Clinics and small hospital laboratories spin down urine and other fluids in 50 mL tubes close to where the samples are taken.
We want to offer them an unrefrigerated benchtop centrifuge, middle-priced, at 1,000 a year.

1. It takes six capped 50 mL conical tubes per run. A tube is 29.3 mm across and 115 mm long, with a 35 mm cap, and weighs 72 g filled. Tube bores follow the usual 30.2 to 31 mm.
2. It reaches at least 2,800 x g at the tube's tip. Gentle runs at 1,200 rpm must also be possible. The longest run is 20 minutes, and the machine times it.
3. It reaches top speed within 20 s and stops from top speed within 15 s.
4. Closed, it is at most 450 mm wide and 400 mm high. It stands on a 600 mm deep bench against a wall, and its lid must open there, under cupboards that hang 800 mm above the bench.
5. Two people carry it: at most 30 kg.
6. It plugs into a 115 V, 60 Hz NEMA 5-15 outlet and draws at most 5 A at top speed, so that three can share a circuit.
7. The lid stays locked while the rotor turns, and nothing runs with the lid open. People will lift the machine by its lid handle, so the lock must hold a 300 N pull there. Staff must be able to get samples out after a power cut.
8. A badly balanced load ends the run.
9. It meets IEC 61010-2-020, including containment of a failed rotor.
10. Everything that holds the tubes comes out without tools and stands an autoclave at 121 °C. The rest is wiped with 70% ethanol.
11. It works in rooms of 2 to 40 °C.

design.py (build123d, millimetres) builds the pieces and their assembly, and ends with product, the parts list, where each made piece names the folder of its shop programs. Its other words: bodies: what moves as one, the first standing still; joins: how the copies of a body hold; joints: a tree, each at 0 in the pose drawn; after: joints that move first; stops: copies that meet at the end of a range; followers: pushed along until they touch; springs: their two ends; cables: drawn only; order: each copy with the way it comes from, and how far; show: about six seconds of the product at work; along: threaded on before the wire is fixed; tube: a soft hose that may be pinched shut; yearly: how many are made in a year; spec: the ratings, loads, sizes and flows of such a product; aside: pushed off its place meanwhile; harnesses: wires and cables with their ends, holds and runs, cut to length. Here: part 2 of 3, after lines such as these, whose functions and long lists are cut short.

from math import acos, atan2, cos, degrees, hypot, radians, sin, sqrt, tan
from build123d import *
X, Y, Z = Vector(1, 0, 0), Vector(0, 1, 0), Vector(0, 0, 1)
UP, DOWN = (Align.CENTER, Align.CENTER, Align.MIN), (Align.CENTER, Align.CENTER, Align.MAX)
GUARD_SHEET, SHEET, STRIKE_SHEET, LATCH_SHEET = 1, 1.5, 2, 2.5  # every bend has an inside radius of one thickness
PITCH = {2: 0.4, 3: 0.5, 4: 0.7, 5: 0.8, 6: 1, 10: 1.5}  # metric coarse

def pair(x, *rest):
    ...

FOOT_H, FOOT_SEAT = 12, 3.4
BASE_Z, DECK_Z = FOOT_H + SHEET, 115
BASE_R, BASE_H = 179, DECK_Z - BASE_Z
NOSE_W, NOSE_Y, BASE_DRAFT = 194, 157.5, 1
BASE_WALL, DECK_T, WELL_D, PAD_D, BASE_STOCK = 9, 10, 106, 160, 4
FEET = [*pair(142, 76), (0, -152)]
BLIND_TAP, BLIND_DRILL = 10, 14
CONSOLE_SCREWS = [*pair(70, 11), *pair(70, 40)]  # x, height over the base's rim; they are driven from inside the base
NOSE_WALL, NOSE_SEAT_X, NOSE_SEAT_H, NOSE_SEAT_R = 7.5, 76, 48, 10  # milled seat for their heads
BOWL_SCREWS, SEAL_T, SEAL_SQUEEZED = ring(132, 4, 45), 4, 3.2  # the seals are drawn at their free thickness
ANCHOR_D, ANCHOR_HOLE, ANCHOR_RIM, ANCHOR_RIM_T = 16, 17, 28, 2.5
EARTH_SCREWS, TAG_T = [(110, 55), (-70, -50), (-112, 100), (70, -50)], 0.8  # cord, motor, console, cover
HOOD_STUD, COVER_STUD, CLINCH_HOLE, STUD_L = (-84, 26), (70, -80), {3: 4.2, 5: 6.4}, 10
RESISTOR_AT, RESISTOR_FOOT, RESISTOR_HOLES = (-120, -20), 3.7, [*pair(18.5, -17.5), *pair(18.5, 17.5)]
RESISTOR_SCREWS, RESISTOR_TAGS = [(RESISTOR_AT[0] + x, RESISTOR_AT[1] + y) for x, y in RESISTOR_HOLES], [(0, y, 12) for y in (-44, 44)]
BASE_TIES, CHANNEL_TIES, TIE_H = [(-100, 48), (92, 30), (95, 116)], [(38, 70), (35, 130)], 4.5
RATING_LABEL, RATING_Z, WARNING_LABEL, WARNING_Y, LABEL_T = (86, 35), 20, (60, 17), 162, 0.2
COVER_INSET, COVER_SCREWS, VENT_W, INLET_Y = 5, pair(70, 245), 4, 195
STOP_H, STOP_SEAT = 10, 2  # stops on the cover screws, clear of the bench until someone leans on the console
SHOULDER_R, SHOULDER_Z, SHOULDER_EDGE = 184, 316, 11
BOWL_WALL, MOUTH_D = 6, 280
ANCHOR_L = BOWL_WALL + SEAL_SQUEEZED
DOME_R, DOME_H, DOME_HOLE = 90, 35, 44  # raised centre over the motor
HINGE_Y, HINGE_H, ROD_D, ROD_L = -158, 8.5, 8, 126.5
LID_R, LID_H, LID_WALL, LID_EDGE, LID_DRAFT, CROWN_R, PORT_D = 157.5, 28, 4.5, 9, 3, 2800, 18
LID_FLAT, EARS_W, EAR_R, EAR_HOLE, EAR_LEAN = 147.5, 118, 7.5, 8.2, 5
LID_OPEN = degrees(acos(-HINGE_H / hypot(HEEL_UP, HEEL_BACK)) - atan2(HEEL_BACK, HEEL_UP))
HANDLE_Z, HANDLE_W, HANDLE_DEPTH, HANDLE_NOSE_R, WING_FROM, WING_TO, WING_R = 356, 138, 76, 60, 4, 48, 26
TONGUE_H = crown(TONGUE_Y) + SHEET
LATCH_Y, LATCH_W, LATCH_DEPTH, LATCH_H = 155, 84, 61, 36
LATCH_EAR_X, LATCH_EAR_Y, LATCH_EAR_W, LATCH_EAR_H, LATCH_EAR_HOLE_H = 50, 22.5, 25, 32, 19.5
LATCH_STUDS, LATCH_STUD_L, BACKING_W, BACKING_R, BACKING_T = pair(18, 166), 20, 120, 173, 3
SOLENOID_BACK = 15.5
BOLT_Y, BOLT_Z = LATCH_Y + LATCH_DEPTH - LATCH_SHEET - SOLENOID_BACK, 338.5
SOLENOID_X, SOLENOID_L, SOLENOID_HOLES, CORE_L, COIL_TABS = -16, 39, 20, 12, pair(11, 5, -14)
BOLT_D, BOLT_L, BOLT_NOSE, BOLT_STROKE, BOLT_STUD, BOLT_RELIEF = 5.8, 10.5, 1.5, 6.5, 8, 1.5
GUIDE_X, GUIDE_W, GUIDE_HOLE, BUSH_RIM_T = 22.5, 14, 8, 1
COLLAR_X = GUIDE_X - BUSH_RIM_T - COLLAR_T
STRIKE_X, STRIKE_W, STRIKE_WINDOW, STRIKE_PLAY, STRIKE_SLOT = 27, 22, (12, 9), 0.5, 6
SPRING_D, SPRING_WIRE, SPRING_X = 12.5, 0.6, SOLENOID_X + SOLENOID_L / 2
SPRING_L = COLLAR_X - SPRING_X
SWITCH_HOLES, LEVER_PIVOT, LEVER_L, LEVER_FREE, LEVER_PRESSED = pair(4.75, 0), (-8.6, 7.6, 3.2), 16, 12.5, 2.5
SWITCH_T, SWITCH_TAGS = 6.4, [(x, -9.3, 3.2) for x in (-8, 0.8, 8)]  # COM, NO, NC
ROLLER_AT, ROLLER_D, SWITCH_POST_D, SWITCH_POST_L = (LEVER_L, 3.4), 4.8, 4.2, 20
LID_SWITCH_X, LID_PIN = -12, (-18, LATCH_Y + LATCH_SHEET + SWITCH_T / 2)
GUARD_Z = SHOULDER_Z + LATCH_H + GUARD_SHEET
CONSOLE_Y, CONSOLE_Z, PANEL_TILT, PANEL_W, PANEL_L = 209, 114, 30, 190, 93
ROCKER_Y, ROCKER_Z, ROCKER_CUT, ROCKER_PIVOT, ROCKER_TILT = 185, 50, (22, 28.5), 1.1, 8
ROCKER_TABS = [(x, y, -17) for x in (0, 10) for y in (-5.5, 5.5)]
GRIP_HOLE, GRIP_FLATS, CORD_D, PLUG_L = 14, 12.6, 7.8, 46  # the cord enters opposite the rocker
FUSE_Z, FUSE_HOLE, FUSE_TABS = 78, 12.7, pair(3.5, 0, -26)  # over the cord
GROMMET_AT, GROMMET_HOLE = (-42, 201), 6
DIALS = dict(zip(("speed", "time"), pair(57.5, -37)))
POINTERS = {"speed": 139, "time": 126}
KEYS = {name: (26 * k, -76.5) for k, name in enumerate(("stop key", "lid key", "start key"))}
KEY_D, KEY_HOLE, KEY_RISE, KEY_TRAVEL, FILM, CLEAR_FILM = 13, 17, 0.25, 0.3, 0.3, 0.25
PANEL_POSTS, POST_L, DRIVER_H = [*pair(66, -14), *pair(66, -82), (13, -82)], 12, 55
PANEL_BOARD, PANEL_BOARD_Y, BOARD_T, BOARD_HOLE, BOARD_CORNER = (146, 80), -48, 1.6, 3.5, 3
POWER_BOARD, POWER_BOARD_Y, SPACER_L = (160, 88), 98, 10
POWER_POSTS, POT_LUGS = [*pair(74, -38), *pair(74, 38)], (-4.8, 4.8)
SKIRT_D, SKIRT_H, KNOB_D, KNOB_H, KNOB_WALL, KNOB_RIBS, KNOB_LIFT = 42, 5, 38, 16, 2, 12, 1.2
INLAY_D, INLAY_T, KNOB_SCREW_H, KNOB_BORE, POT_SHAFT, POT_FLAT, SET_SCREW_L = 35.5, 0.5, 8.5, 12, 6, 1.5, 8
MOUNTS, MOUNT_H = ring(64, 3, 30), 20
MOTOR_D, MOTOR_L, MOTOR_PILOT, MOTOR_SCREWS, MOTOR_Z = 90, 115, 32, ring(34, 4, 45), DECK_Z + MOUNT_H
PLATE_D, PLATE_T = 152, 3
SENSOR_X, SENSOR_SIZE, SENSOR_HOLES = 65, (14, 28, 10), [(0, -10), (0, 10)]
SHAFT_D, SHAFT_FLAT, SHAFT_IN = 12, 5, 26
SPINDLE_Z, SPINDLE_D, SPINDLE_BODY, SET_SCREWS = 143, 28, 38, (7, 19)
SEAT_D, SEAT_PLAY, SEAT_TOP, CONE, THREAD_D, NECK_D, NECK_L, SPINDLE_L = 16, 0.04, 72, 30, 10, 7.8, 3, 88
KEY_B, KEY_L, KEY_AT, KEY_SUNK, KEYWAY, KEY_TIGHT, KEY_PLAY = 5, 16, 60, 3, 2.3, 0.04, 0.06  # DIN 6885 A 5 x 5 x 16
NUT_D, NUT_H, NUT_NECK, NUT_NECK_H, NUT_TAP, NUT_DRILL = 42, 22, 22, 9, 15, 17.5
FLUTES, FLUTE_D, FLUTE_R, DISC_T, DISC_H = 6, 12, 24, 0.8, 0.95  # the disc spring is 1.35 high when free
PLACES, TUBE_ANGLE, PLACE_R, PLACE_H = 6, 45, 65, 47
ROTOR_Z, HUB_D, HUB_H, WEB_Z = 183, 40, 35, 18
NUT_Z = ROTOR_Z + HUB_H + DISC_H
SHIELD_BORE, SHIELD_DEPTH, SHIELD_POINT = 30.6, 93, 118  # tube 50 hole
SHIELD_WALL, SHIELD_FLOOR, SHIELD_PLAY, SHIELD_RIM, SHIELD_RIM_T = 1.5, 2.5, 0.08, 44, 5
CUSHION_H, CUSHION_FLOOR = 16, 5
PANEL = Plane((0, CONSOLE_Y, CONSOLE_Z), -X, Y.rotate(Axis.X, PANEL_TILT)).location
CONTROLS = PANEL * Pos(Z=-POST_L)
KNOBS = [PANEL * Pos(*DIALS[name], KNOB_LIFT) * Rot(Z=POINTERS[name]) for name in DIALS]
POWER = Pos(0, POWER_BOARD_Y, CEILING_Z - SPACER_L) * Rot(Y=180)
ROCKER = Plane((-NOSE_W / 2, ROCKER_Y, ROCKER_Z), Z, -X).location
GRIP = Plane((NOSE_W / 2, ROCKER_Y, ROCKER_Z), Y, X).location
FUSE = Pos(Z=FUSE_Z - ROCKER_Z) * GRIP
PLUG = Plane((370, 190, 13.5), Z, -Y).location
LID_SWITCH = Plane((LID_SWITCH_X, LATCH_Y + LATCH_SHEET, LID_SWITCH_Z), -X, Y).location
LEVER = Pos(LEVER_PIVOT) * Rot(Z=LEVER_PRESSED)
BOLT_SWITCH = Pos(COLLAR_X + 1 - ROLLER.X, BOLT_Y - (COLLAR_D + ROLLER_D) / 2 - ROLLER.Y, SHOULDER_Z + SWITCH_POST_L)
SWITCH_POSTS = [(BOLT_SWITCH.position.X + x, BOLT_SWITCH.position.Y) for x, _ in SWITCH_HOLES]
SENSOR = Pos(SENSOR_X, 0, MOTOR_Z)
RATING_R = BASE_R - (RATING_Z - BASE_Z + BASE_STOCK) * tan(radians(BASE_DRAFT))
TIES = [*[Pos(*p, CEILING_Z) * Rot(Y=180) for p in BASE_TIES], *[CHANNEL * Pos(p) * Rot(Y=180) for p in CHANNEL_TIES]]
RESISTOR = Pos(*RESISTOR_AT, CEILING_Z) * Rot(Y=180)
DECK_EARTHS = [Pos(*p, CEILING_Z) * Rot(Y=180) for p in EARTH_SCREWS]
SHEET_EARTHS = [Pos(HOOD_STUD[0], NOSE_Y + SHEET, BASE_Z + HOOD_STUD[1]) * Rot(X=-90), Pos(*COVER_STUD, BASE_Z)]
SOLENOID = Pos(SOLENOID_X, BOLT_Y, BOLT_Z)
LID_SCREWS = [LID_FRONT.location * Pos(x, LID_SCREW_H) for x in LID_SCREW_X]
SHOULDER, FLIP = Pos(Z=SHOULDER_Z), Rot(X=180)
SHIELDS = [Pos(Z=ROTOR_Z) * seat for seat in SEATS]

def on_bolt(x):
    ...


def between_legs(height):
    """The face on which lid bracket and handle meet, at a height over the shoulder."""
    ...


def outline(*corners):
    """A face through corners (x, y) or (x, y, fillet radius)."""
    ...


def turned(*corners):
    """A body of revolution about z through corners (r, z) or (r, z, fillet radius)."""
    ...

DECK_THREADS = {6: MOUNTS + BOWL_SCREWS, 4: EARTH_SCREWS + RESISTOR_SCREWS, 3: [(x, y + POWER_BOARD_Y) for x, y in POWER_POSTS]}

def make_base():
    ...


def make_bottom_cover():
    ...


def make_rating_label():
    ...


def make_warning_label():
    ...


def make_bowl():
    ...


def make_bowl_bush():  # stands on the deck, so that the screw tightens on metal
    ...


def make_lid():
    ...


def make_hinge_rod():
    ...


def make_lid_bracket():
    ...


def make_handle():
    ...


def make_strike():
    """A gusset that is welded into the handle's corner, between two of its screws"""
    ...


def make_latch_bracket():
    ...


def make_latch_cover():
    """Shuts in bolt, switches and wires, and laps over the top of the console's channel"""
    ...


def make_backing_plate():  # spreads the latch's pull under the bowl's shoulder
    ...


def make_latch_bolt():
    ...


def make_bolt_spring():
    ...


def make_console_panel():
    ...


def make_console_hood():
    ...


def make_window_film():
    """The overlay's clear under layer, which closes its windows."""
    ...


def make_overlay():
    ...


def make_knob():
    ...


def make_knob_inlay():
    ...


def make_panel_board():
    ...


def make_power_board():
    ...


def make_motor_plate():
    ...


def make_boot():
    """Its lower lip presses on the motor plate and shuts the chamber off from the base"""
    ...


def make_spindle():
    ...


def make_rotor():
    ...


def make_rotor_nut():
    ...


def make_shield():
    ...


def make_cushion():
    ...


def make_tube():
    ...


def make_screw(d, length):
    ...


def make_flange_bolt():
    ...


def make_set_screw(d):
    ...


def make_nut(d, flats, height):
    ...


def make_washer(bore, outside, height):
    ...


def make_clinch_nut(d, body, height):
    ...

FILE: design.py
def make_stud(d, length):
    return turned((0, 0), (d / 2, 0), (d / 2, length - 0.5), (d / 2 - 0.5, length), (0, length))


def make_disc_spring():
    return turned((5.1, DISC_H - DISC_T), (10, 0), (10, DISC_T), (5.1, DISC_H))


def make_guide_bush():
    return turned((3, -BUSH_RIM_T), (6, -BUSH_RIM_T), (6, 0), (GUIDE_HOLE / 2 + 0.02, 0), (GUIDE_HOLE / 2 + 0.02, 3), (3, 3))


def make_grommet():
    neck, rim = GROMMET_HOLE / 2, GROMMET_HOLE / 2 + 1.5
    return turned((2, 1.5), (rim, 1.5, 0.7), (rim, 0), (neck, 0), (neck, -SHEET), (rim, -SHEET), (rim, -SHEET - 1.5, 0.7), (2, -SHEET - 1.5))


def make_spacer():
    with BuildPart() as spacer:
        with BuildSketch():
            RegularPolygon(5.5 / 2, 6, major_radius=False)
        extrude(amount=SPACER_L)
        Cylinder(3 / 2, 6, align=DOWN)
        with Locations((0, 0, SPACER_L)):
            Hole(3 / 2, 6)
    return spacer.part


def make_foot():
    return turned((2.65, 0), (12.5, 0), (10.5, -FOOT_H, 1.2), (5.5, -FOOT_H), (5.5, -FOOT_SEAT), (2.65, -FOOT_SEAT))


def make_console_stop():
    return turned((1.7, 0), (10, 0), (9, -STOP_H, 1), (3.5, -STOP_H), (3.5, -STOP_SEAT), (1.7, -STOP_SEAT))


def make_hinge_cap():
    with BuildPart() as cap:
        for r, height, ball, mode in ((8, 6.3, 9.9, Mode.ADD), (7.6, 5.9, 9.1, Mode.SUBTRACT)):
            with BuildPart(mode=mode):
                Cylinder(r, height, align=UP)
                with Locations((0, 0, height - ball)):
                    Sphere(ball, mode=Mode.INTERSECT)
    return cap.part


def make_hinge_cap_washer():
    return turned((7.3, 0), (7.6, 0), (7.6, 0.25), (ROD_D / 2 - 0.05, 1.37), (ROD_D / 2 - 0.05, 1.03))


def make_mount_stud():
    return turned((0, -18), (3, -18), (3, 0), (9.7, 0), (9.7, 2), (0, 2))


def make_mount_rubber():
    return turned((0, 2), (10, 2), (10, MOUNT_H - 2), (4.7, MOUNT_H - 2), (4.7, MOUNT_H - 7), (0, MOUNT_H - 7))


def make_mount_top():
    return turned((0, -7), (4.7, -7), (4.7, -2), (9.7, -2), (9.7, 0), (3, 0), (3, -6), (0, -6))


def make_motor():
    with BuildPart() as motor:
        add(turned((0, -MOTOR_L), (MOTOR_D / 2, -MOTOR_L, 5), (MOTOR_D / 2, 0, 2), (MOTOR_PILOT / 2, 0), (MOTOR_PILOT / 2, PLATE_T),
                   (SHAFT_D / 2 + 0.03, PLATE_T), (SHAFT_D / 2 + 0.03, 5 - MOTOR_L), (0, 5 - MOTOR_L)))
        with Locations(MOTOR_SCREWS):
            Hole(5 / 2, 12)
        with Locations(Pos(Z=20 - MOTOR_L) * Rot(Z=-45)):  # brush caps
            Cylinder(7, MOTOR_D + 10, rotation=(0, 90, 0))
        with Locations((0, 0, -42)), PolarLocations(MOTOR_D / 2, 8, 22.5):  # air inlets
            Box(10, 18, 10, mode=Mode.SUBTRACT)
        with Locations((0, 0, -MOTOR_L)), PolarLocations(28, 8):  # the fan's outlets
            Hole(8, 4)
    return motor.part


def make_motor_shaft():
    top = SPINDLE_Z - MOTOR_Z + SHAFT_IN
    with BuildPart() as shaft:
        with Locations((0, 0, top)):
            Cylinder(SHAFT_D / 2 - 0.01, top + MOTOR_L - 5, align=DOWN)
        with Locations((SHAFT_FLAT + SHAFT_D / 2, 0, top)):
            Box(SHAFT_D, SHAFT_D, SHAFT_IN - 2, align=DOWN, mode=Mode.SUBTRACT)
    return shaft.part


def make_imbalance_sensor():
    with BuildPart() as sensor:
        Box(*SENSOR_SIZE, align=DOWN)
        fillet(sensor.edges().filter_by(Axis.Z), 2)
        with Locations(SENSOR_HOLES):
            Hole(3 / 2, 7)
    return sensor.part


def make_brake_resistor():
    with BuildPart() as resistor:
        Box(47.5, 65, RESISTOR_FOOT, align=UP)
        Box(27, 65, 24, align=UP)
        with Locations(RESISTOR_HOLES):
            Hole(4.4 / 2)
        with Locations(Pos(RESISTOR_TAGS[0]) * Rot(X=-90)):
            Cylinder(1.5, 2 * RESISTOR_TAGS[1][1], align=UP)
    return resistor.part


def make_key():
    with BuildPart() as key:
        with BuildSketch():
            SlotOverall(KEY_L, KEY_B)
        extrude(amount=KEY_B)
    return key.part


def make_solenoid_frame():
    with BuildPart() as frame:
        Box(SOLENOID_L, 27, 24)
        Box(SOLENOID_L - 3.2, 23.8, 24, mode=Mode.SUBTRACT)
        with Locations(Pos(X=-SOLENOID_L / 2) * Rot(Y=90)):
            Cylinder(5, CORE_L, align=UP)
            Cylinder(1.8, 1.6)  # the core's riveted end
        with Locations(Pos(X=SOLENOID_L / 2) * Rot(Y=90)):
            Hole(5.1, 2)
        with Locations([Pos(p) * Rot(X=-90) for p in pair(SOLENOID_HOLES / 2, SOLENOID_BACK)]):
            Cylinder(4, 2, align=DOWN)
            Hole(3 / 2, 4)
    return frame.part


def make_solenoid_coil():
    with BuildPart() as coil:
        Cylinder(10.8, SOLENOID_L - 3.2, rotation=(0, 90, 0))
        Cylinder(5.1, SOLENOID_L, rotation=(0, 90, 0), mode=Mode.SUBTRACT)
        with Locations((0, 0, -10)):
            Box(SOLENOID_L - 3.2, 21, 4, align=DOWN)
        with Locations(COIL_TABS):
            Box(0.5, 4.8, 6, align=DOWN)
    return coil.part


def make_solenoid_plunger():
    with BuildPart() as plunger:
        Cylinder(5, SOLENOID_L - CORE_L - BOLT_STROKE + SPRING_L, align=DOWN)
        Hole(4 / 2, BOLT_STUD + 2)
    return plunger.part


def make_microswitch():
    with BuildPart() as case:
        with Locations((0, 2.2)):
            Box(19.8, 10.2, SWITCH_T, align=UP)
        with Locations(SWITCH_HOLES):
            Hole(2.35 / 2)
        with Locations(LEVER_PIVOT):
            Cylinder(0.65, 3.8, mode=Mode.SUBTRACT)
        with Locations(SWITCH_TAGS):
            Box(0.5, 6.4, 3.2, align=(Align.CENTER, Align.MIN, Align.CENTER))
    return case.part


def make_microswitch_lever():
    with BuildPart() as lever:
        Cylinder(0.6, 3.6)
        with Locations((LEVER_L / 2, 0)):
            Box(LEVER_L, 0.3, 3.6)
    return lever.part


def make_roller_lever():
    with BuildPart() as lever:
        add(make_microswitch_lever())
        with Locations(ROLLER_AT):
            Cylinder(ROLLER_D / 2, 3)
            Box(2, ROLLER_AT[1], 3.6, align=(Align.CENTER, Align.MAX, Align.CENTER))
    return lever.part


def make_fuse_holder():
    neck, back = FUSE_HOLE / 2 - 0.1, FUSE_TABS[0][2]
    with BuildPart() as holder:
        add(turned((0, back), (5.5, back), (5.5, -9), (neck + 0.6, -SHEET), (neck, -SHEET), (neck, 0), (7.5, 0), (7.5, 2.5), (5.5, 2.5), (5.5, 5, 0.5), (0, 5)))
        with Locations((0, 0, 5)):  # the cap's slot
            Box(8, 1.2, 3, mode=Mode.SUBTRACT)
        with Locations(FUSE_TABS):
            Box(0.5, 4.8, 7, align=DOWN)
    return holder.part


def make_power_switch():
    width, length = ROCKER_CUT
    with BuildPart() as housing:
        Box(31, 25, 2.2, align=UP)
        chamfer(housing.edges().group_by(Axis.Z)[-1], 0.8)
        Box(length - 0.3, width - 0.3, 17, align=DOWN)
        with BuildSketch(Plane.XZ):  # snap wedges
            add(outline((length / 2 - 0.2, -SHEET + 0.2), (length / 2 + 0.5, -SHEET - 0.6), (length / 2 - 0.2, -11)))
            mirror(about=Plane.YZ)
        extrude(amount=5, both=True)
        with Locations((0, 0, -5.6)):
            Box(length - 2.3, width - 1.7, 10, align=UP, mode=Mode.SUBTRACT)
        with Locations((0, 0, ROCKER_PIVOT)):
            Cylinder(0.65, width - 0.8, rotation=(90, 0, 0), mode=Mode.SUBTRACT)
        with Locations(ROCKER_TABS):
            Box(0.8, 6.3, 9, align=DOWN)
    return housing.part


def make_rocker():
    with BuildPart() as rocker:
        with BuildSketch(Plane.XZ):
            add(outline(*pair(12.6, -2), (12, 4.4, 0.5), (0, 2.4), (-12, 4.4, 0.5)))
        extrude(amount=10, both=True)
        Cylinder(0.6, ROCKER_CUT[0] - 0.9, rotation=(90, 0, 0))
    return rocker.part


def make_potentiometer():
    with BuildPart() as body:
        Box(9.5, 10.6, 10, align=UP)
        Cylinder(3.5, 15, align=UP)
        with Locations((0, 0, 15)):
            Hole(POT_SHAFT / 2 + 0.03, 7)
    return body.part


def make_potentiometer_shaft():
    with BuildPart() as shaft:
        with Locations((0, 0, 25)):
            Cylinder(POT_SHAFT / 2 - 0.03, 17, align=DOWN)
        with Locations((-POT_FLAT - 3, 0, 25)):
            Box(6, 6, 7, align=DOWN, mode=Mode.SUBTRACT)
    return shaft.part


def make_key_switch():
    with BuildPart() as body:
        Box(12, 12, 3.5, align=UP)
        with Locations((0, 0, 3.5)):
            Hole(3.5, 0.8 + KEY_TRAVEL)
    return body.part


def make_key_button():
    return turned((0, 2.7), (3.4, 2.7), (3.4, 12.5, 0.2), (0, 12.5))


def make_cord_grip():
    neck = GRIP_HOLE / 2 - 0.1
    with BuildPart() as grip:
        add(turned((0, -11), (neck - 0.8, -11), (neck + 0.6, -SHEET), (neck, -SHEET), (neck, 0), (0, 0)))
        Box(20, GRIP_FLATS - 0.2, 30, mode=Mode.INTERSECT)
        add(turned((0, 0), (8.5, 0), (8.5, 7, 0.8), (0, 7)))
        Hole(CORD_D / 2 - 0.1)
    return grip.part


def make_tie_mount():
    with BuildPart() as mount:
        Box(19, 19, 1.5, align=UP)
        Box(6, 8, TIE_H, align=UP)
        with Locations((0, 0, 1.5)):
            Box(6, 4, 1.7, align=UP, mode=Mode.SUBTRACT)
    return mount.part


def make_plug():
    with BuildPart() as plug:
        with BuildSketch():
            RectangleRounded(27, 26, 8)
        extrude(amount=14)
        add(turned((0, 14), (12, 14), (7, 26), (5, PLUG_L), (0, PLUG_L)))
    return plug.part


def make_plug_pins():
    with BuildPart() as pins:  # NEMA 5-15P
        with Locations((5.2, -6.35), (5.2, 6.35)):
            Box(6.35, 1.5, 17.5, align=DOWN)
        with Locations((-6.7, 0)):
            Cylinder(4.75 / 2, 20.6, align=DOWN)
    return pins.part


if __name__ == "__main__":
    m2x12, m3x6, m3x8, m4x8 = make_screw(2, 12), make_screw(3, 6), make_screw(3, 8), make_screw(4, 8)
    m4x12, m4x16, m5x12, m6x10, m6x20 = make_screw(4, 12), make_screw(4, 16), make_screw(5, 12), make_screw(6, 10), make_screw(6, 20)
    m4_stud, microswitch = make_stud(4, STUD_L), make_microswitch()
    knob, shield, cushion, tube = make_knob(), make_shield(), make_cushion(), make_tube()
    hinge = Pos(0, HINGE_Y, SHOULDER_Z + HINGE_H)
    rod_ends = [hinge * Rot(Y=a) * Pos(Z=EARS_W / 2 + 0.3) for a in (-90, 90)]
    ears = Pos(0, LATCH_Y + LATCH_EAR_Y, SHOULDER_Z + LATCH_EAR_HOLE_H)
    assembly = Compound(children=[
        Pos(Z=BASE_Z) * make_base(),  # Base-1
        Pos(Z=FOOT_H) * make_bottom_cover(),  # Bottom cover-1
        *[Pos(*p, FOOT_H) * make_foot() for p in FEET],  # Foot
        *[Pos(*p, FOOT_H - FOOT_SEAT) * FLIP * m5x12 for p in FEET],  # Foot screw
        *[Pos(*p, FOOT_H) * make_console_stop() for p in COVER_SCREWS],  # Console stop
        *[Pos(*p, FOOT_H - STOP_SEAT) * FLIP * m3x8 for p in COVER_SCREWS],  # Cover screw
        *[Pos(*p, BASE_Z + SHEET) * make_clinch_nut(3, 6.3, 1.5) for p in COVER_SCREWS],  # Cover nut
        Pos(0, -RATING_R, RATING_Z) * Rot(X=-BASE_DRAFT) * Pos(Y=RATING_R) * make_rating_label(),  # Rating label-1
        Pos(0, WARNING_Y, HANDLE_Z) * make_warning_label(),  # Warning label-1
        Pos(Z=DECK_Z) * make_bowl(),  # Bowl-1
        *[Pos(*p, DECK_Z + BOWL_WALL - (SEAL_T - SEAL_SQUEEZED) / 2) * make_washer(ANCHOR_D, ANCHOR_RIM, SEAL_T) for p in BOWL_SCREWS],  # Bowl seal
        *[Pos(*p, DECK_Z) * make_bowl_bush() for p in BOWL_SCREWS],  # Bowl bush
        *[Pos(*p, DECK_Z + ANCHOR_L + ANCHOR_RIM_T) * m6x20 for p in BOWL_SCREWS],  # Bowl screw
        Pos(Z=DECK_Z + DOME_H + BOWL_WALL) * make_boot(),  # Boot-1
        SHOULDER * make_lid(),  # Lid-1
        hinge * Rot(Y=90) * Pos(Z=-ROD_L / 2) * make_hinge_rod(),  # Hinge rod-1
        *[p * make_hinge_cap() for p in rod_ends],  # Hinge cap
        *[p * make_hinge_cap_washer() for p in rod_ends],  # Hinge cap washer
        between_legs(TONGUE_H) * make_lid_bracket(),  # Lid bracket-1
        between_legs(HANDLE_Z - SHOULDER_Z) * make_handle(),  # Handle-1
        Pos(STRIKE_X, BOLT_Y, BOLT_Z) * make_strike(),  # Strike-1
        Pos(*LID_PIN, HANDLE_Z) * FLIP * m4_stud,  # Lid pin-1
        *[SHOULDER * p * Pos(Z=2 * SHEET) * m4x16 for p in LID_SCREWS],  # Handle screw
        *[SHOULDER * p * FLIP * Pos(Z=LID_WALL) * make_washer(4.3, 9, 0.8) for p in LID_SCREWS],  # Handle washer
        *[SHOULDER * p * FLIP * Pos(Z=LID_WALL + 0.8) * make_nut(4, 7, 5) for p in LID_SCREWS],  # Handle nut
        Pos(0, LATCH_Y, SHOULDER_Z) * make_latch_bracket(),  # Latch bracket-1
        *[Pos(*p, SHOULDER_Z + LATCH_SHEET) * FLIP * make_stud(5, LATCH_STUD_L) for p in LATCH_STUDS],  # Latch stud
        Pos(Z=SHOULDER_Z - BOWL_WALL) * make_backing_plate(),  # Backing plate-1
        *[Pos(*p, SHOULDER_Z - BOWL_WALL - BACKING_T) * FLIP * make_nut(5, 8, 6.2) for p in LATCH_STUDS],  # Latch nut
        Pos(0, LATCH_Y, GUARD_Z) * make_latch_cover(),  # Latch cover-1
        *[ears * Rot(Y=a) * Pos(Z=LATCH_EAR_X + GUARD_SHEET) * m3x6 for a in (-90, 90)],  # Latch cover screw
        on_bolt(GUIDE_X) * make_guide_bush(),  # Guide bush-1
        SOLENOID * make_solenoid_frame(),  # Solenoid frame-1
        SOLENOID * make_solenoid_coil(),  # Solenoid coil-1
        on_bolt(COLLAR_X) * make_solenoid_plunger(),  # Solenoid plunger-1
        *[Pos(SOLENOID_X + x, LATCH_Y + LATCH_DEPTH, z) * Rot(X=-90) * m3x6 for x, z in pair(SOLENOID_HOLES / 2, BOLT_Z)],  # Solenoid screw
        on_bolt(COLLAR_X) * make_latch_bolt(),  # Latch bolt-1
        on_bolt(SPRING_X) * make_bolt_spring(),  # Bolt spring-1
        LID_SWITCH * microswitch,  # Lid switch-1
        LID_SWITCH * LEVER * make_microswitch_lever(),  # Lid switch lever-1
        *[LID_SWITCH * Pos(*p, -LATCH_SHEET) * FLIP * make_washer(2.2, 5, 0.3) for p in SWITCH_HOLES],  # Lid switch washer
        *[LID_SWITCH * Pos(*p, -LATCH_SHEET - 0.3) * FLIP * m2x12 for p in SWITCH_HOLES],  # Lid switch screw
        *[LID_SWITCH * Pos(*p, SWITCH_T) * make_nut(2, 4, 1.6) for p in SWITCH_HOLES],  # Lid switch nut
        *[Pos(*p, SHOULDER_Z) * make_washer(2, SWITCH_POST_D, SWITCH_POST_L) for p in SWITCH_POSTS],  # Switch standoff
        BOLT_SWITCH * microswitch,  # Bolt switch-1
        BOLT_SWITCH * LEVER * make_roller_lever(),  # Bolt switch lever-1
        *[BOLT_SWITCH * Pos(*p, SWITCH_T) * m2x12 for p in SWITCH_HOLES],  # Bolt switch screw
        PANEL * make_console_panel(),  # Console panel-1
        Pos(0, NOSE_Y, CONSOLE_Z) * make_console_hood(),  # Console hood-1
        *[Pos(x, NOSE_Y + SHEET, BASE_Z + z) * Rot(X=-90) * make_clinch_nut(5, 8.7, 2) for x, z in CONSOLE_SCREWS],  # Console nut
        *[Pos(x, NOSE_Y - NOSE_WALL, BASE_Z + z) * Rot(X=90) * make_flange_bolt() for x, z in CONSOLE_SCREWS],  # Console screw
        Pos(*GROMMET_AT, CONSOLE_Z) * make_grommet(),  # Grommet-1
        PANEL * make_window_film(),  # Window film-1
        PANEL * Pos(Z=CLEAR_FILM) * make_overlay(),  # Overlay-1
        *[CONTROLS * Pos(p) * make_washer(3, 4.2, POST_L) for p in PANEL_POSTS],  # Standoff
        CONTROLS * Pos(Z=-BOARD_T) * make_panel_board(),  # Panel board-1
        *[CONTROLS * Pos(*p, -BOARD_T) * FLIP * m3x6 for p in PANEL_POSTS],  # Panel board screw
        *[CONTROLS * Pos(p) * make_key_switch() for p in KEYS.values()],  # Key switch
        *[CONTROLS * Pos(p) * make_key_button() for p in KEYS.values()],  # Key button
        *[CONTROLS * Pos(p) * make_potentiometer() for p in DIALS.values()],  # Potentiometer
        *[p * Pos(Z=-KNOB_LIFT - POST_L) * make_potentiometer_shaft() for p in KNOBS],  # Potentiometer shaft
        *[p * knob for p in KNOBS],  # Knob
        *[p * Pos(Z=KNOB_H - INLAY_T) * make_knob_inlay() for p in KNOBS],  # Knob inlay
        *[p * Pos(-POT_FLAT - SET_SCREW_L, 0, KNOB_SCREW_H) * Rot(Y=-90) * make_set_screw(3) for p in KNOBS],  # Knob set screw
        ROCKER * make_power_switch(),  # Power switch-1
        ROCKER * Pos(Z=ROCKER_PIVOT) * Rot(Y=-ROCKER_TILT) * make_rocker(),  # Rocker-1
        GRIP * make_cord_grip(),  # Cord grip-1
        FUSE * make_fuse_holder(),  # Fuse holder-1
        PLUG * make_plug(),  # Plug-1
        PLUG * make_plug_pins(),  # Plug pins-1
        *[p * Pos(Z=2 * TAG_T) * m4x8 for p in DECK_EARTHS],  # Earth screw
        *[p * Pos(Z=-SHEET) * m4_stud for p in SHEET_EARTHS],  # Earth stud
        *[p * Pos(Z=2 * TAG_T) * make_nut(4, 7, 3.2) for p in SHEET_EARTHS],  # Earth nut
        *[p * make_washer(4.3, 8, TAG_T) for p in DECK_EARTHS + SHEET_EARTHS],  # Earth washer
        RESISTOR * make_brake_resistor(),  # Brake resistor-1
        *[RESISTOR * Pos(*p, RESISTOR_FOOT) * m4x12 for p in RESISTOR_HOLES],  # Resistor screw
        *[p * make_tie_mount() for p in TIES],  # Tie mount
        *[POWER * Pos(*p, -SPACER_L) * make_spacer() for p in POWER_POSTS],  # Spacer
        POWER * make_power_board(),  # Power board-1
        *[POWER * Pos(*p, BOARD_T) * m3x6 for p in POWER_POSTS],  # Power board screw
        *[Pos(*p, DECK_Z) * make_mount_stud() for p in MOUNTS],  # Mount stud
        *[Pos(*p, DECK_Z) * make_mount_rubber() for p in MOUNTS],  # Mount rubber
        *[Pos(*p, MOTOR_Z) * make_mount_top() for p in MOUNTS],  # Mount top
        *[Pos(*p, MOTOR_Z + PLATE_T) * make_washer(6.1, 11.8, 1.6) for p in MOUNTS],  # Mount lock washer
        *[Pos(*p, MOTOR_Z + PLATE_T + 1.6) * m6x10 for p in MOUNTS],  # Mount screw
        Pos(Z=MOTOR_Z) * make_motor_plate(),  # Motor plate-1
        SENSOR * make_imbalance_sensor(),  # Imbalance sensor-1
        *[SENSOR * Pos(*p, PLATE_T) * m3x8 for p in SENSOR_HOLES],  # Sensor screw
        Pos(Z=MOTOR_Z) * make_motor(),  # Motor-1
        Pos(Z=MOTOR_Z) * make_motor_shaft(),  # Motor shaft-1
        *[Pos(*p, MOTOR_Z + PLATE_T) * make_washer(5.1, 9.2, 1.2) for p in MOTOR_SCREWS],  # Motor lock washer
        *[Pos(*p, MOTOR_Z + PLATE_T + 1.2) * m5x12 for p in MOTOR_SCREWS],  # Motor screw
        Pos(Z=SPINDLE_Z) * make_spindle(),  # Spindle-1
        *[Pos(SHAFT_FLAT + SET_SCREW_L, 0, SPINDLE_Z + z) * Rot(Y=90) * make_set_screw(5) for z in SET_SCREWS],  # Spindle set screw
        Pos(SEAT_D / 2 - KEY_SUNK, 0, SPINDLE_Z + KEY_AT) * Rot(Y=90) * make_key(),  # Drive key-1
        Pos(Z=ROTOR_Z) * make_rotor(),  # Rotor-1
        Pos(Z=ROTOR_Z + HUB_H) * make_disc_spring(),  # Disc spring-1
        Pos(Z=NUT_Z) * make_rotor_nut(),  # Rotor nut-1
        *[p * shield for p in SHIELDS],  # Shield
        *[p * Pos(Z=-SHIELD_DEPTH) * cushion for p in SHIELDS],  # Cushion
        *[p * Pos(Z=CUSHION_FLOOR - SHIELD_DEPTH) * tube for p in SHIELDS],  # Tube
    ])


def n(piece, count=1, first=1):
    return [f"{piece}-{k}" for k in range(first, first + count)]


def put(copies, way, travel=40):
    return {"put": copies, "from": way, "travel": travel}


def spot(place, *point):
    return (place * Pos(*point)).position


def thread(d, start, end, male=False):
    return {"male": male, "d": d, "pitch": PITCH[d], "from": start, "to": end}


def made(name, material, finish, **more):
    return {name: {"folder": name.lower().replace(" ", "_"), "material": material, "finish": finish, **more}}


def unit(name, material, finish, grams, **more):
    return {"bought": name, "material": material, "finish": finish, "grams": grams, **more}


def joint(name, kind, at, axis, span=None, on="frame", **more):
    return {"name": name, "type": kind, "on": on, "moves": name, "at": at, "axis": axis, **({"range": span} if span else {}), **more}


def act(name, moves, span, grip, at, by, curve, hold="Base-1"):
    return {"act": name, "joint": moves, "from": span[0], "to": span[1], "grip": grip, "at": at, "hold": hold, "by": by, "curve": curve, "source": "worked"}


def terminals(copy, by, out, names, places, **more):
    return {"on": copy, "by": by, "at": (places[0] + places[1]) / 2, "out": out, "pins": dict(zip(names.split(), places)), **more}


def tab(copy, width, at, out):
    return {"on": copy, "by": f"spade {width}", "at": at, "out": out, "row": Y}


def earth(kind, k, out):
    place = {"screw": DECK_EARTHS, "stud": SHEET_EARTHS}[kind][k - 1]
    return {"on": f"Earth {kind}-{k}", "by": "ring M4", "at": spot(place, 0, 0, TAG_T), "out": out, "row": place.z_axis.direction}


def tie(k):
    return {"tie": f"Tie mount-{k}", "at": spot(TIES[k - 1], 0, 0, TIE_H + 2.3), "along": TIES[k - 1].y_axis.direction}


GREY, DARK, BLACK = "#9fa8a5 plastic", "#55595b paint", "black plastic"
MOTOR = "permanent-magnet DC motor 90 V 400 W, 5.4 A, 5000 rpm, shaft 12, suppressed, with internal fan, thermal protector and Hall tachometer"
MOUNT = "anti-vibration rubber mount 20 x 20, M6 stud and M6 hole, 40 Shore A, 38 N/mm"  # both resonances lie under 1000 rpm
PULL_SOLENOID = "pull solenoid 12 V, 18 W, 25% duty, frame 39 x 27 x 24, stroke 8, 7 N, plunger tapped M4"
MICROSWITCH = "subminiature microswitch with lever, 20 x 10, 5 A, solder, 0.5 N"
ROLLER_SWITCH = "subminiature microswitch with roller lever, 20 x 10, 5 A, solder, 0.5 N"
ROCKER_SWITCH = "rectangular rocker switch 31 x 25, cut-out 28.5 x 22, 2-pole, 16 A, 5 N"
POTENTIOMETER = "PCB potentiometer 9 mm, 10k linear, M7 bush, D shaft 15, 12 N mm"
AXLE_CAP = "push-on axle cap 8 mm, domed, steel"
TACTILE = "tactile key switch 12 x 12, 12.5 high, 2.6 N"
MAINS_PLUG = "NEMA mains plug 5-15P, hospital grade, cord SJT 18/3, 10 A"
FRONT, TUBE_WAY = PANEL.z_axis.direction, SHIELDS[0].z_axis.direction
NUT_TURN = 360 * (SPINDLE_Z + SPINDLE_L - NUT_Z) / 1.5
TUBE_OUT, ROTOR_OUT = SHIELD_DEPTH + SHIELD_RIM_T, 180
LEVER_RANGE = (-0.5, LEVER_FREE - LEVER_PRESSED)
OPEN = {"bolt": BOLT_STROKE, "lid": LID_OPEN}
LINK = {"+12V": "red", "GND": "black", "ZERO": "white", "FIRE": "orange", "FEED": "brown", "RUN": "blue", "SHUT": "yellow", "TACH": "violet", "SWAY": "grey"}
SWITCH_TABS = [spot(ROCKER, x, y, z - 6) for x, y, z in ROCKER_TABS]
FUSE_ENDS = [spot(FUSE, x, y, z - 4) for x, y, z in FUSE_TABS]
BOND = ["PE", "base.1", "stud.1", "AWG18 green-yellow"]
CORD_LOOP = [(x, y, CORD_D / 2) for x, y in ((370, -180), (440, -250), (510, -180), (510, 200), (440, 270))]
AMPS = 4.5  # rms at top speed, loaded
TO_STUD = [Y * 10, Z * -40]
HANDLE_GRIP = (HANDLE_W / 2 - 6, 178, HANDLE_Z)

product = {
    "name": "Benchtop clinical centrifuge, 6 x 50 mL",
    "yearly": 1000,

    "pieces": {
        **made("Base", "cast iron", "#474a4b paint", threads=[
            *[thread(d, (*p, BASE_H), (*p, BASE_H - DECK_T)) for d, places in DECK_THREADS.items() for p in places],
            *[thread(5, (*p, 0), (*p, BLIND_TAP)) for p in FEET]]),
        **made("Bottom cover", "galvanised steel DX51D", "zinc steel"),
        **made("Rating label", "PET", "white plastic"),
        **made("Warning label", "PET", "white plastic"),
        **made("Bowl", "HDPE", GREY),
        **made("Bowl bush", "stainless steel 303", "stainless steel"),
        **made("Lid", "PC", GREY),
        **made("Boot", "rubber EPDM", "black rubber"),
        **made("Hinge rod", "stainless steel 304", "stainless steel"),
        **made("Lid bracket", "steel DC01", DARK),
        **made("Handle", "steel DC01", DARK),
        **made("Strike", "steel DC01", DARK),
        **made("Latch bracket", "mild steel S235", "zinc steel"),
        **made("Latch cover", "steel DC01", DARK),
        **made("Backing plate", "stainless steel 304", "stainless steel"),
        **made("Latch bolt", "stainless steel 303", "stainless steel", threads=[thread(4, (0, 0, -BOLT_RELIEF), (0, 0, -BOLT_STUD), True)]),
        **made("Bolt spring", "stainless steel 304", "stainless steel"),
        **made("Console panel", "steel DC01", DARK),
        **made("Console hood", "steel DC01", DARK),
        **made("Window film", "PET", "clear", flexible=True),
        **made("Overlay", "PC", "#a0a696 plastic", flexible=True),
        **made("Knob", "ABS", BLACK),
        **made("Knob inlay", "aluminium 5052-H32", "aluminium"),
        **made("Panel board", "FR4", "green"),
        **made("Power board", "FR4", "green"),
        **made("Motor plate", "mild steel S235", "zinc steel"),
        **made("Spindle", "stainless steel 303", "stainless steel", threads=[thread(THREAD_D, (0, 0, SEAT_TOP + NECK_L), (0, 0, SPINDLE_L), True)]),
        **made("Rotor", "aluminium 6061-T6", "aluminium"),
        **made("Rotor nut", "brass C360", "nickel", threads=[thread(THREAD_D, (0, 0, 0), (0, 0, NUT_TAP))]),
        **made("Shield", "aluminium 7075-T6", "aluminium"),
        **made("Cushion", "rubber EPDM", "black rubber"),
        "Tube": unit("conical tube 50 mL with cap, filled", "PP", "clear", 72, prop=True),
        "Motor": unit(MOTOR, "steel", "black paint", 4100, threads=[thread(5, (*p, 0), (*p, -12)) for p in MOTOR_SCREWS]),
        "Motor shaft": unit(MOTOR, "steel C45", "steel", 120),
        "Mount stud": unit(MOUNT, "zinc steel", "zinc steel", 8.6, threads=[thread(6, (0, 0, 0), (0, 0, -18), True)]),
        "Mount rubber": unit(MOUNT, "rubber, 40 shore a", "black rubber", 5.6, flexible=True),
        "Mount top": unit(MOUNT, "zinc steel", "zinc steel", 5.8, threads=[thread(6, (0, 0, 0), (0, 0, -6))]),
        "Drive key": unit("parallel key DIN6885 A 5 x 5 x 16, steel C45", "steel C45", "steel", 2.9),
        "Solenoid frame": unit(PULL_SOLENOID, "zinc steel", "brass", 38, threads=[thread(3, (x, y, 0), (x, y - 3.6, 0)) for x, y in pair(SOLENOID_HOLES / 2, SOLENOID_BACK)]),
        "Solenoid coil": unit(PULL_SOLENOID, "copper wire", BLACK, 58),
        "Solenoid plunger": unit(PULL_SOLENOID, "nickel-plated steel", "steel", 20, threads=[thread(4, (0, 0, 0), (0, 0, -BOLT_STUD - 2))]),
        "Lid switch": unit(MICROSWITCH, "pbt", BLACK, 1.6),
        "Lid switch lever": unit(MICROSWITCH, "stainless steel 301", "stainless steel", 0.15),
        "Bolt switch": unit(ROLLER_SWITCH, "pbt", BLACK, 1.6),
        "Bolt switch lever": unit(ROLLER_SWITCH, "stainless steel 301", "stainless steel", 0.3),
        "Switch standoff": unit("self-clinching standoff M2 x 20, body 4.2, steel", "zinc steel", "zinc steel", 1.7, threads=[thread(2, (0, 0, SWITCH_POST_L), (0, 0, 0))]),
        "Guide bush": unit("flanged plain bush 6 x 8 x 4, flange 12, plastic, dry running", "filled pa6 with solid lubricant", "dark grey plastic", 0.2),
        "Imbalance sensor": unit("accelerometer 16 g, potted, 28 x 14 x 10, 12 V, analogue output 0 to 5 V, with leads", "aluminium", BLACK, 9,
                                 threads=[thread(3, (*p, 0), (*p, -7)) for p in SENSOR_HOLES]),
        "Fuse holder": unit("snap-in panel fuse holder 5 x 20, hole 12.7, with fuse T6.3A 250 V", "pa66", BLACK, 7),
        "Power switch": unit(ROCKER_SWITCH, "pa66", BLACK, 11),
        "Rocker": unit(ROCKER_SWITCH, "pa66", BLACK, 3.6),
        "Potentiometer": unit(POTENTIOMETER, "zinc steel", "zinc steel", 3.4),
        "Potentiometer shaft": unit(POTENTIOMETER, "aluminium", "aluminium", 1.1),
        "Key switch": unit(TACTILE, "pa6", BLACK, 0.9),
        "Key button": unit(TACTILE, "pom", BLACK, 0.5),
        "Cord grip": unit("strain relief bushing for 1.5 sheet, hole 14 x 12.6, cord 7.8", "pa6", BLACK, 2.1),
        "Plug": unit(MAINS_PLUG, "pvc", BLACK, 20),
        "Plug pins": unit(MAINS_PLUG, "brass", "brass", 7),
        "Foot": unit("rubber foot 25 x 12 with steel washer, screw hole M5, 14 kg", "rubber", "black rubber", 6),
        "Console stop": unit("rubber foot 20 x 10 with steel washer, screw hole M3", "rubber", "black rubber", 3.6),
        "Hinge cap": unit(AXLE_CAP, "zinc steel", "chrome", 1.28),
        "Hinge cap washer": unit(AXLE_CAP, "spring steel", "zinc steel", 0.24),
        "Brake resistor": unit("wirewound resistor 12 ohm 100 W, aluminium housed, 65 x 47.5 x 24", "aluminium", "brass", 115),
        "Bowl seal": unit("flat sealing washer 16 x 28 x 4, EPDM", "rubber EPDM", "black rubber", 1.9),
        "Grommet": unit("rubber membrane grommet 6 x 4, for a 1.5 mm panel", "rubber", "black rubber", 0.2),
        "Disc spring": unit("disc spring DIN2093 B20, 20 x 10.2 x 0.8, stainless steel", "stainless spring steel 301", "stainless steel", 1.5),
        "Console screw": unit("hex flange bolt M5 x 12, serrated, class 8.8, zinc plated, DIN 6921", "steel, class 8.8", "zinc steel", 4.4,
                              threads=[thread(5, (0, 0, -1.6), (0, 0, -12), True)]),
        "Spacer": unit("hexagon spacer M3 x 10, male and female, brass", "brass", "brass", 2.2,
                       threads=[thread(3, (0, 0, 0), (0, 0, -6), True), thread(3, (0, 0, SPACER_L), (0, 0, SPACER_L - 6))]),
        "Mount lock washer": unit("spring lock washer DIN127 M6", "zinc steel", "zinc steel", 0.8),
        "Motor lock washer": unit("spring lock washer DIN127 M5", "zinc steel", "zinc steel", 0.4),
        "Tie mount": unit("adhesive cable tie mount 19 x 19", "pa66", "white plastic", 0.8),
        "Earth washer": unit("toothed lock washer DIN6798 M4", "zinc steel", "zinc steel", 0.2),
        **{name: {"bought": size} for name, size in {
            "Foot screw": "ISO7045 M5x12", "Cover screw": "ISO7045 M3x8", "Cover nut": "CLINCH M3", "Console nut": "CLINCH M5",
            "Latch stud": "STUD M5x20", "Lid pin": "STUD M4x10",
            "Latch nut": "ISO7040 M5", "Handle screw": "ISO7045 M4x16", "Handle washer": "ISO7089 M4", "Handle nut": "ISO10511 M4",
            "Lid switch washer": "ISO7089 M2", "Lid switch nut": "ISO4032 M2", "Standoff": "STANDOFF M3x12",
            "Panel board screw": "ISO7045 M3x6", "Earth screw": "ISO7045 M4x8", "Earth stud": "STUD M4x10", "Earth nut": "ISO4032 M4",
            "Mount screw": "ISO7045 M6x10", "Motor screw": "ISO7045 M5x12"}.items()},
        **{name: {"bought": f"{size} with thread lock"} for name, size in {
            "Solenoid screw": "ISO7045 M3x6", "Lid switch screw": "ISO7045 M2x12", "Bolt switch screw": "ISO7045 M2x12",
            "Latch cover screw": "ISO7045 M3x6", "Sensor screw": "ISO7045 M3x8",
            "Power board screw": "ISO7045 M3x6", "Resistor screw": "ISO7045 M4x12", "Spindle set screw": "ISO4026 M5x8"}.items()},
        "Bowl screw": {"bought": "ISO7045 M6x20 A2 with thread lock", "material": "stainless steel", "finish": "stainless steel"},
        "Knob set screw": {"bought": "ISO4026 M3x8"},
    },
    "bodies": {
        "frame": ["Base-1"],  # takes the motor and its plate, which sway on their mounts
        "lid": ["Lid-1", "Lid bracket-1", "Handle-1", "Strike-1", "Lid pin-1", "Warning label-1", *n("Handle screw", 4), *n("Handle washer", 4), *n("Handle nut", 4)],
        "bolt": ["Latch bolt-1", "Solenoid plunger-1"],
        "lid switch": ["Lid switch lever-1"],
        "bolt switch": ["Bolt switch lever-1"],
        "drive": ["Motor shaft-1", "Spindle-1", "Drive key-1", *n("Spindle set screw", 2)],
        "nut": ["Rotor nut-1"],
        "rotor": ["Rotor-1", "Disc spring-1", *n("Shield", PLACES - 1, 2), *n("Cushion", PLACES - 1, 2), *n("Tube", PLACES - 1, 2)],
        "shield": ["Shield-1", "Cushion-1"],  # every shield, cushion and tube lifts out; one place has the joints
        "tube": ["Tube-1"],
        "power": ["Rocker-1"],
        **{name: [f"{piece}-{k}" for piece in ("Knob", "Knob inlay", "Knob set screw", "Potentiometer shaft")] for k, name in enumerate(DIALS, 1)},
        **{name: [f"Key button-{k}"] for k, name in enumerate(KEYS, 1)},
    },
    "joins": [
        ["Strike-1", "Handle-1", "weld"], ["Console panel-1", "Console hood-1", "weld"],  # the hood's top seam is welded tight
        ["Window film-1", "Console panel-1", "glue"], ["Overlay-1", "Window film-1", "glue"],
        *[[part, "Console hood-1", "snap"] for part in ("Power switch-1", "Cord grip-1", "Fuse holder-1", "Grommet-1")],
        ["Rating label-1", "Base-1", "glue"], ["Warning label-1", "Handle-1", "glue"], ["Boot-1", "Bowl-1", "snap"], ["Drive key-1", "Spindle-1", "press"],
        *[[f"Tie mount-{k}", "Base-1" if k <= len(BASE_TIES) else "Console panel-1", "glue"] for k in range(1, len(TIES) + 1)],
        *[[washer, "Hinge rod-1", "press"] for washer in n("Hinge cap washer", 2)],  # spring teeth bite the rod
        ["Latch bolt-1", "Solenoid plunger-1", "glue"],  # the bolt is screwed in with thread lock
        ["Earth stud-1", "Console hood-1", "press"], ["Earth stud-2", "Bottom cover-1", "press"],  # clinched, as are standoffs and nuts
        *[[part, "Console panel-1", "press"] for part in n("Standoff", len(PANEL_POSTS)) + n("Cover nut", 2)],
        *[[nut, "Console hood-1", "press"] for nut in n("Console nut", 4)], ["Lid pin-1", "Handle-1", "press"],
        *[[part, "Latch bracket-1", "press"] for part in n("Latch stud", 2) + n("Switch standoff", 2) + n("Guide bush")],
        *[[part, "Panel board-1", "solder"] for part in n("Key switch", 3) + n("Potentiometer", 2)],
        *[[f"Knob inlay-{k}", f"Knob-{k}", "glue"] for k in (1, 2)],
        *[[f"Cushion-{k}", f"Shield-{k}", "rests"] for k in range(1, PLACES + 1)],
        *[[f"Shield-{k}", "Rotor-1", "rests"] for k in range(2, PLACES + 1)],
        *[[f"Tube-{k}", f"Cushion-{k}", "rests"] for k in range(2, PLACES + 1)],
    ],
    "joints": [
        joint("bolt", "slide", (GUIDE_X, BOLT_Y, BOLT_Z), -X, (0, BOLT_STROKE)),
        joint("lid", "hinge", (0, HINGE_Y, SHOULDER_Z + HINGE_H), X, (0, LID_OPEN), after={"bolt": BOLT_STROKE}, holds_by=["Latch bolt-1", "Strike-1"]),
        joint("lid switch", "hinge", spot(LID_SWITCH, LEVER_PIVOT), Y, LEVER_RANGE),
        joint("bolt switch", "hinge", spot(BOLT_SWITCH, LEVER_PIVOT), Z, LEVER_RANGE),
        joint("drive", "hinge", (0, 0, MOTOR_Z), Z),
        joint("nut", "screw", (0, 0, NUT_Z), Z, (0, NUT_TURN), "drive", pitch=1.5, comes_out=True, after=OPEN),
        joint("rotor", "slide", (0, 0, ROTOR_Z), Z, (0, ROTOR_OUT), "drive", comes_out=True, after={**OPEN, "nut": NUT_TURN}, holds_by="hand"),
        joint("shield", "slide", SHIELDS[0].position, TUBE_WAY, (0, TUBE_OUT), "rotor", comes_out=True, after=OPEN, holds_by="hand"),
        joint("tube", "slide", SHIELDS[0].position, TUBE_WAY, (0, TUBE_OUT), "shield", comes_out=True, after=OPEN, holds_by="hand"),
        joint("power", "hinge", spot(ROCKER, 0, 0, ROCKER_PIVOT), Y, (0, 2 * ROCKER_TILT)),
        *[joint(name, "hinge", KNOBS[k].position, -FRONT, (POINTERS[name] - 240, POINTERS[name] + 60),
                holds_by=[f"Potentiometer shaft-{k + 1}", f"Potentiometer-{k + 1}"]) for k, name in enumerate(DIALS)],
        *[joint(name, "slide", spot(PANEL, p), -FRONT, (0, KEY_TRAVEL)) for name, p in KEYS.items()],
    ],
    "stops": [
        {"joint": "lid", "at": 0, "between": ["Handle-1", "Bowl-1"]}, {"joint": "lid", "at": LID_OPEN, "between": ["Lid-1", "Bowl-1"]},
        {"joint": "bolt", "at": 0, "between": ["Latch bolt-1", "Guide bush-1"]},
        {"joint": "bolt", "at": BOLT_STROKE, "between": ["Solenoid plunger-1", "Solenoid frame-1"]},
        {"joint": "nut", "at": 0, "between": ["Rotor nut-1", "Disc spring-1"]}, {"joint": "rotor", "at": 0, "between": ["Rotor-1", "Spindle-1"]},
    ],
    "followers": [{"joint": "lid switch", "between": ["Lid switch lever-1", "Lid pin-1"], "toward": 1},
                  {"joint": "bolt switch", "between": ["Bolt switch lever-1", "Latch bolt-1"], "toward": 1}],
    "springs": [{"copy": "Bolt spring-1", "from": ["frame", on_bolt(SPRING_X).position], "to": ["bolt", on_bolt(SPRING_X + SPRING_L).position]}],
    "harnesses": [
        {"name": "Cord", "after": "Earth screw-1",
         "ends": {"plug": {"on": "Plug-1", "by": "mould", "at": spot(PLUG, 0, 0, PLUG_L), "out": PLUG.z_axis.direction},
                  "jacket": {"by": "strip", "at": spot(GRIP, 0, 5, -40), "along": (-4, 0, 1)},
                  "fuse": tab("Fuse holder-1", 4.8, FUSE_ENDS[1], -X), "switch": tab("Power switch-1", 6.3, SWITCH_TABS[1], X), "earth": earth("screw", 1, Y)},
         "holds": {"grip": {"by": "Cord grip-1", "at": GRIP.position, "along": -X}, "tie": tie(3)},
         "runs": [["plug", 1500, *CORD_LOOP, (281, 270, 4), (225, 272, 4), (165, 205, 25), "grip", 41, "jacket", 120, "switch"], ["jacket", 78, (24, 190, 66), "fuse"],
                  ["jacket", 145, (38, 172, 62), (46, 148, 76), (72, 138, 80), (90, 134, 92), "tie", 55, "earth"]],
         "cables": [{"kind": "3x0.82 mains cable", "d": CORD_D, "from": "plug", "to": "jacket",
                     "cores": [["L", "L", "L", "black", AMPS], ["N", "N", "N", "white", AMPS], ["PE", "PE", "PE", "green-yellow"]]}],
         "wires": [["L", "jacket.L", "fuse.1", "AWG18 black", AMPS], ["N", "jacket.N", "switch.1", "AWG18 white", AMPS],
                   ["PE", "jacket.PE", "earth.1", "AWG18 green-yellow"]]},
        {"name": "Fuse", "after": "Plug-1",
         "ends": {"fuse": tab("Fuse holder-1", 4.8, FUSE_ENDS[0], -X), "switch": tab("Power switch-1", 6.3, SWITCH_TABS[0], X)},
         "runs": [["fuse", 125, "switch"]], "wires": [["L", "fuse.1", "switch.1", "AWG18 black", AMPS]]},
        {"name": "Mains", "after": "Plug-1",
         "ends": {"switch": terminals("Power switch-1", "spade 6.3", X, "L N", SWITCH_TABS[2:]), "board": {"board": "Power board-1", "ref": "J1"}},
         "runs": [["switch", 90, (-40, 176, 62), (-42, 148, 55), "board"]],
         "wires": [["L", "switch.L", "board.1", "AWG18 black", AMPS], ["N", "switch.N", "board.2", "AWG18 white", AMPS]]},
        {"name": "Console earth", "after": "Earth screw-3", "ends": {"base": earth("screw", 3, (3, 4, 0)), "stud": earth("stud", 1, X)},
         "runs": [["base", 150, (-85, 122, 70), (-50, 146, 44), (-46, 166, 40), "stud"]], "wires": [BOND]},
        {"name": "Cover earth", "after": "Earth screw-4", "ends": {"base": earth("screw", 4, X), "stud": {**earth("stud", 2, X), "after": "@floor"}},
         "runs": [["base", 150, (132, -65, 60), "stud"]], "wires": [BOND]},
        {"name": "Motor", "after": "Earth screw-2",
         "ends": {"motor": {"on": "Motor-1", "by": "lead", "at": (-MOTOR_D / 2, 0, 60), "out": -X, "row": Y, "pitch": 3},
                  "board": {"board": "Power board-1", "ref": "J2"}, "earth": earth("screw", 2, Y),
                  **{end: {"on": "Brake resistor-1", "by": "solder", "at": spot(RESISTOR, p), "out": -Z} for end, p in zip(("far", "near"), RESISTOR_TAGS)}},
         "holds": {"tie": tie(1)},
         "runs": [["motor", 100, (-75, 8, 68), "tie", 46, "board"], ["motor", 85, (-70, -6, 80), "earth"],
                  ["tie", 70, (-103, 26, 78), "near"], ["tie", 148, (-96, 22, 84), (-98, -25, 66), "far"]],
         "wires": [["MOTOR+", "motor.3", "board.2", "AWG18 red", AMPS], ["MOTOR-", "motor.2", "board.4", "AWG18 black", AMPS],
                   ["BRAKE", "near.1", "board.1", "AWG18 silicone blue"], ["DC-", "far.1", "board.3", "AWG18 silicone blue"],
                   ["PE", "motor.1", "earth.1", "AWG18 green-yellow"]]},
        {"name": "Sensors", "after": "Tie mount-2",
         "ends": {"board": {"board": "Power board-1", "ref": "J4"},
                  "tachometer": {"on": "Motor-1", "by": "lead", "at": (MOTOR_D / 2, 0, 42), "out": X, "row": Y, "pitch": 2},
                  "sway": {"on": "Imbalance sensor-1", "by": "lead", "at": spot(SENSOR, 0, -SENSOR_SIZE[1] / 2, -5), "out": -Y, "row": X, "pitch": 2}},
         "holds": {"tie": tie(2)},
         "runs": [["board", 80, (76, 62, 68), "tie", 100, (80, 0, 65), "tachometer"], ["tie", 150, (70, -10, 92), (42, -28, 98), (38, -31, 112), (50, -34, 128), "sway"]],
         "wires": [["+12V", "board.2", "tachometer.1", "AWG24 red", 0.02], ["TACH", "board.3", "tachometer.2", "AWG24 violet"],
                   ["GND", "board.5", "tachometer.3", "AWG24 black", 0.02], ["+12V", "board.1", "sway.1", "AWG24 red", 0.01],
                   ["SWAY", "board.4", "sway.2", "AWG24 grey"], ["GND", "board.6", "sway.3", "AWG24 black", 0.01]]},
        {"name": "Link", "after": "Plug-1",
         "ends": {"power": {"board": "Power board-1", "ref": "J3"}, "panel": {"board": "Panel board-1", "ref": "J1"}},
         "runs": [{"via": ["power", 150, (50, 122, 45), (42, 152, 28), (45, 190, 26), "panel"], "cover": "ties"}],
         "wires": [[net, f"power.{k}", f"panel.{k}", f"AWG24 {colour}", 1.6 if k < 3 else 0.07] for k, (net, colour) in enumerate(LINK.items(), 1)]},
        {"name": "Latch", "after": "Tie mount-5",
         "ends": {"panel": {"board": "Panel board-1", "ref": "J2", "fitted_in_place": True},
                  "coil": terminals("Solenoid coil-1", "spade 4.8", -Z, "A B", [spot(SOLENOID, x, y, z - 3) for x, y, z in COIL_TABS], after="@latch"),
                  "lid": terminals("Lid switch-1", "solder", Y, "COM NO", [spot(LID_SWITCH, p) for p in SWITCH_TAGS], after="@latch"),
                  "bolt": terminals("Bolt switch-1", "solder", -Z, "COM NO", [spot(BOLT_SWITCH, p) for p in SWITCH_TAGS], after="@latch")},
         "holds": {"seal": {"by": "Grommet-1", "at": (*GROMMET_AT, CONSOLE_Z - SHEET / 2), "along": Z},  # its pierced skin closes round the wires
                   "low": tie(4), "tie": tie(5), "fork": {"at": (-6, 191, 308), "along": Z}},
         "runs": [["panel", 52, (-42, 188, 88), "seal", 71, "low", 61, "tie", 75, "coil"],
                  ["tie", 75, "fork", 44, (-10, 186, 322), "lid"], ["fork", 55, (4, 188, 322), (11, 175, 323), "bolt"]],
         "wires": [["+12V", "panel.1", "coil.A", "AWG22 red", 1.5], ["LATCH", "panel.2", "coil.B", "AWG22 black", 1.5],
                   ["+12V", "panel.3", "bolt.COM", "AWG22 red", 0.07], ["HOME", "bolt.NO", "lid.COM", "AWG22 white", 0.07],
                   ["SHUT", "panel.4", "lid.NO", "AWG22 yellow", 0.07]]},
    ],
    "order": [
        {"put": ["Base-1"]},
        *[put([f"Mount {part}-{k}" for part in ("stud", "rubber", "top")], Z) for k in (1, 2, 3)],
        {"group": "motor", "steps": [
            {"put": ["Motor-1", "Motor shaft-1"]}, put(n("Motor plate"), Z), put(n("Motor lock washer", 4), Z), put(n("Motor screw", 4), Z),
            put(n("Spindle"), Z), put(n("Spindle set screw", 2), X, 80), put(n("Drive key"), X, 80),
            put(n("Imbalance sensor"), X), put(n("Sensor screw", 2), Z)]},
        put(["@motor"], Z, 120), put(n("Mount lock washer", 3), Z, 110), put(n("Mount screw", 3), Z, 110),
        put(n("Spacer", 4), -Z, 110), put(n("Power board"), -Z, 110), put(n("Power board screw", 4), -Z, 110),
        put(n("Brake resistor"), -Z, 110), put(n("Resistor screw", 4), -Z, 110),
        put(n("Tie mount", 3), -Z, 110), put(["Earth washer-2"], -Z, 110), put(["Earth screw-2"], -Z, 110),  # each earth ring goes on before its screw or nut
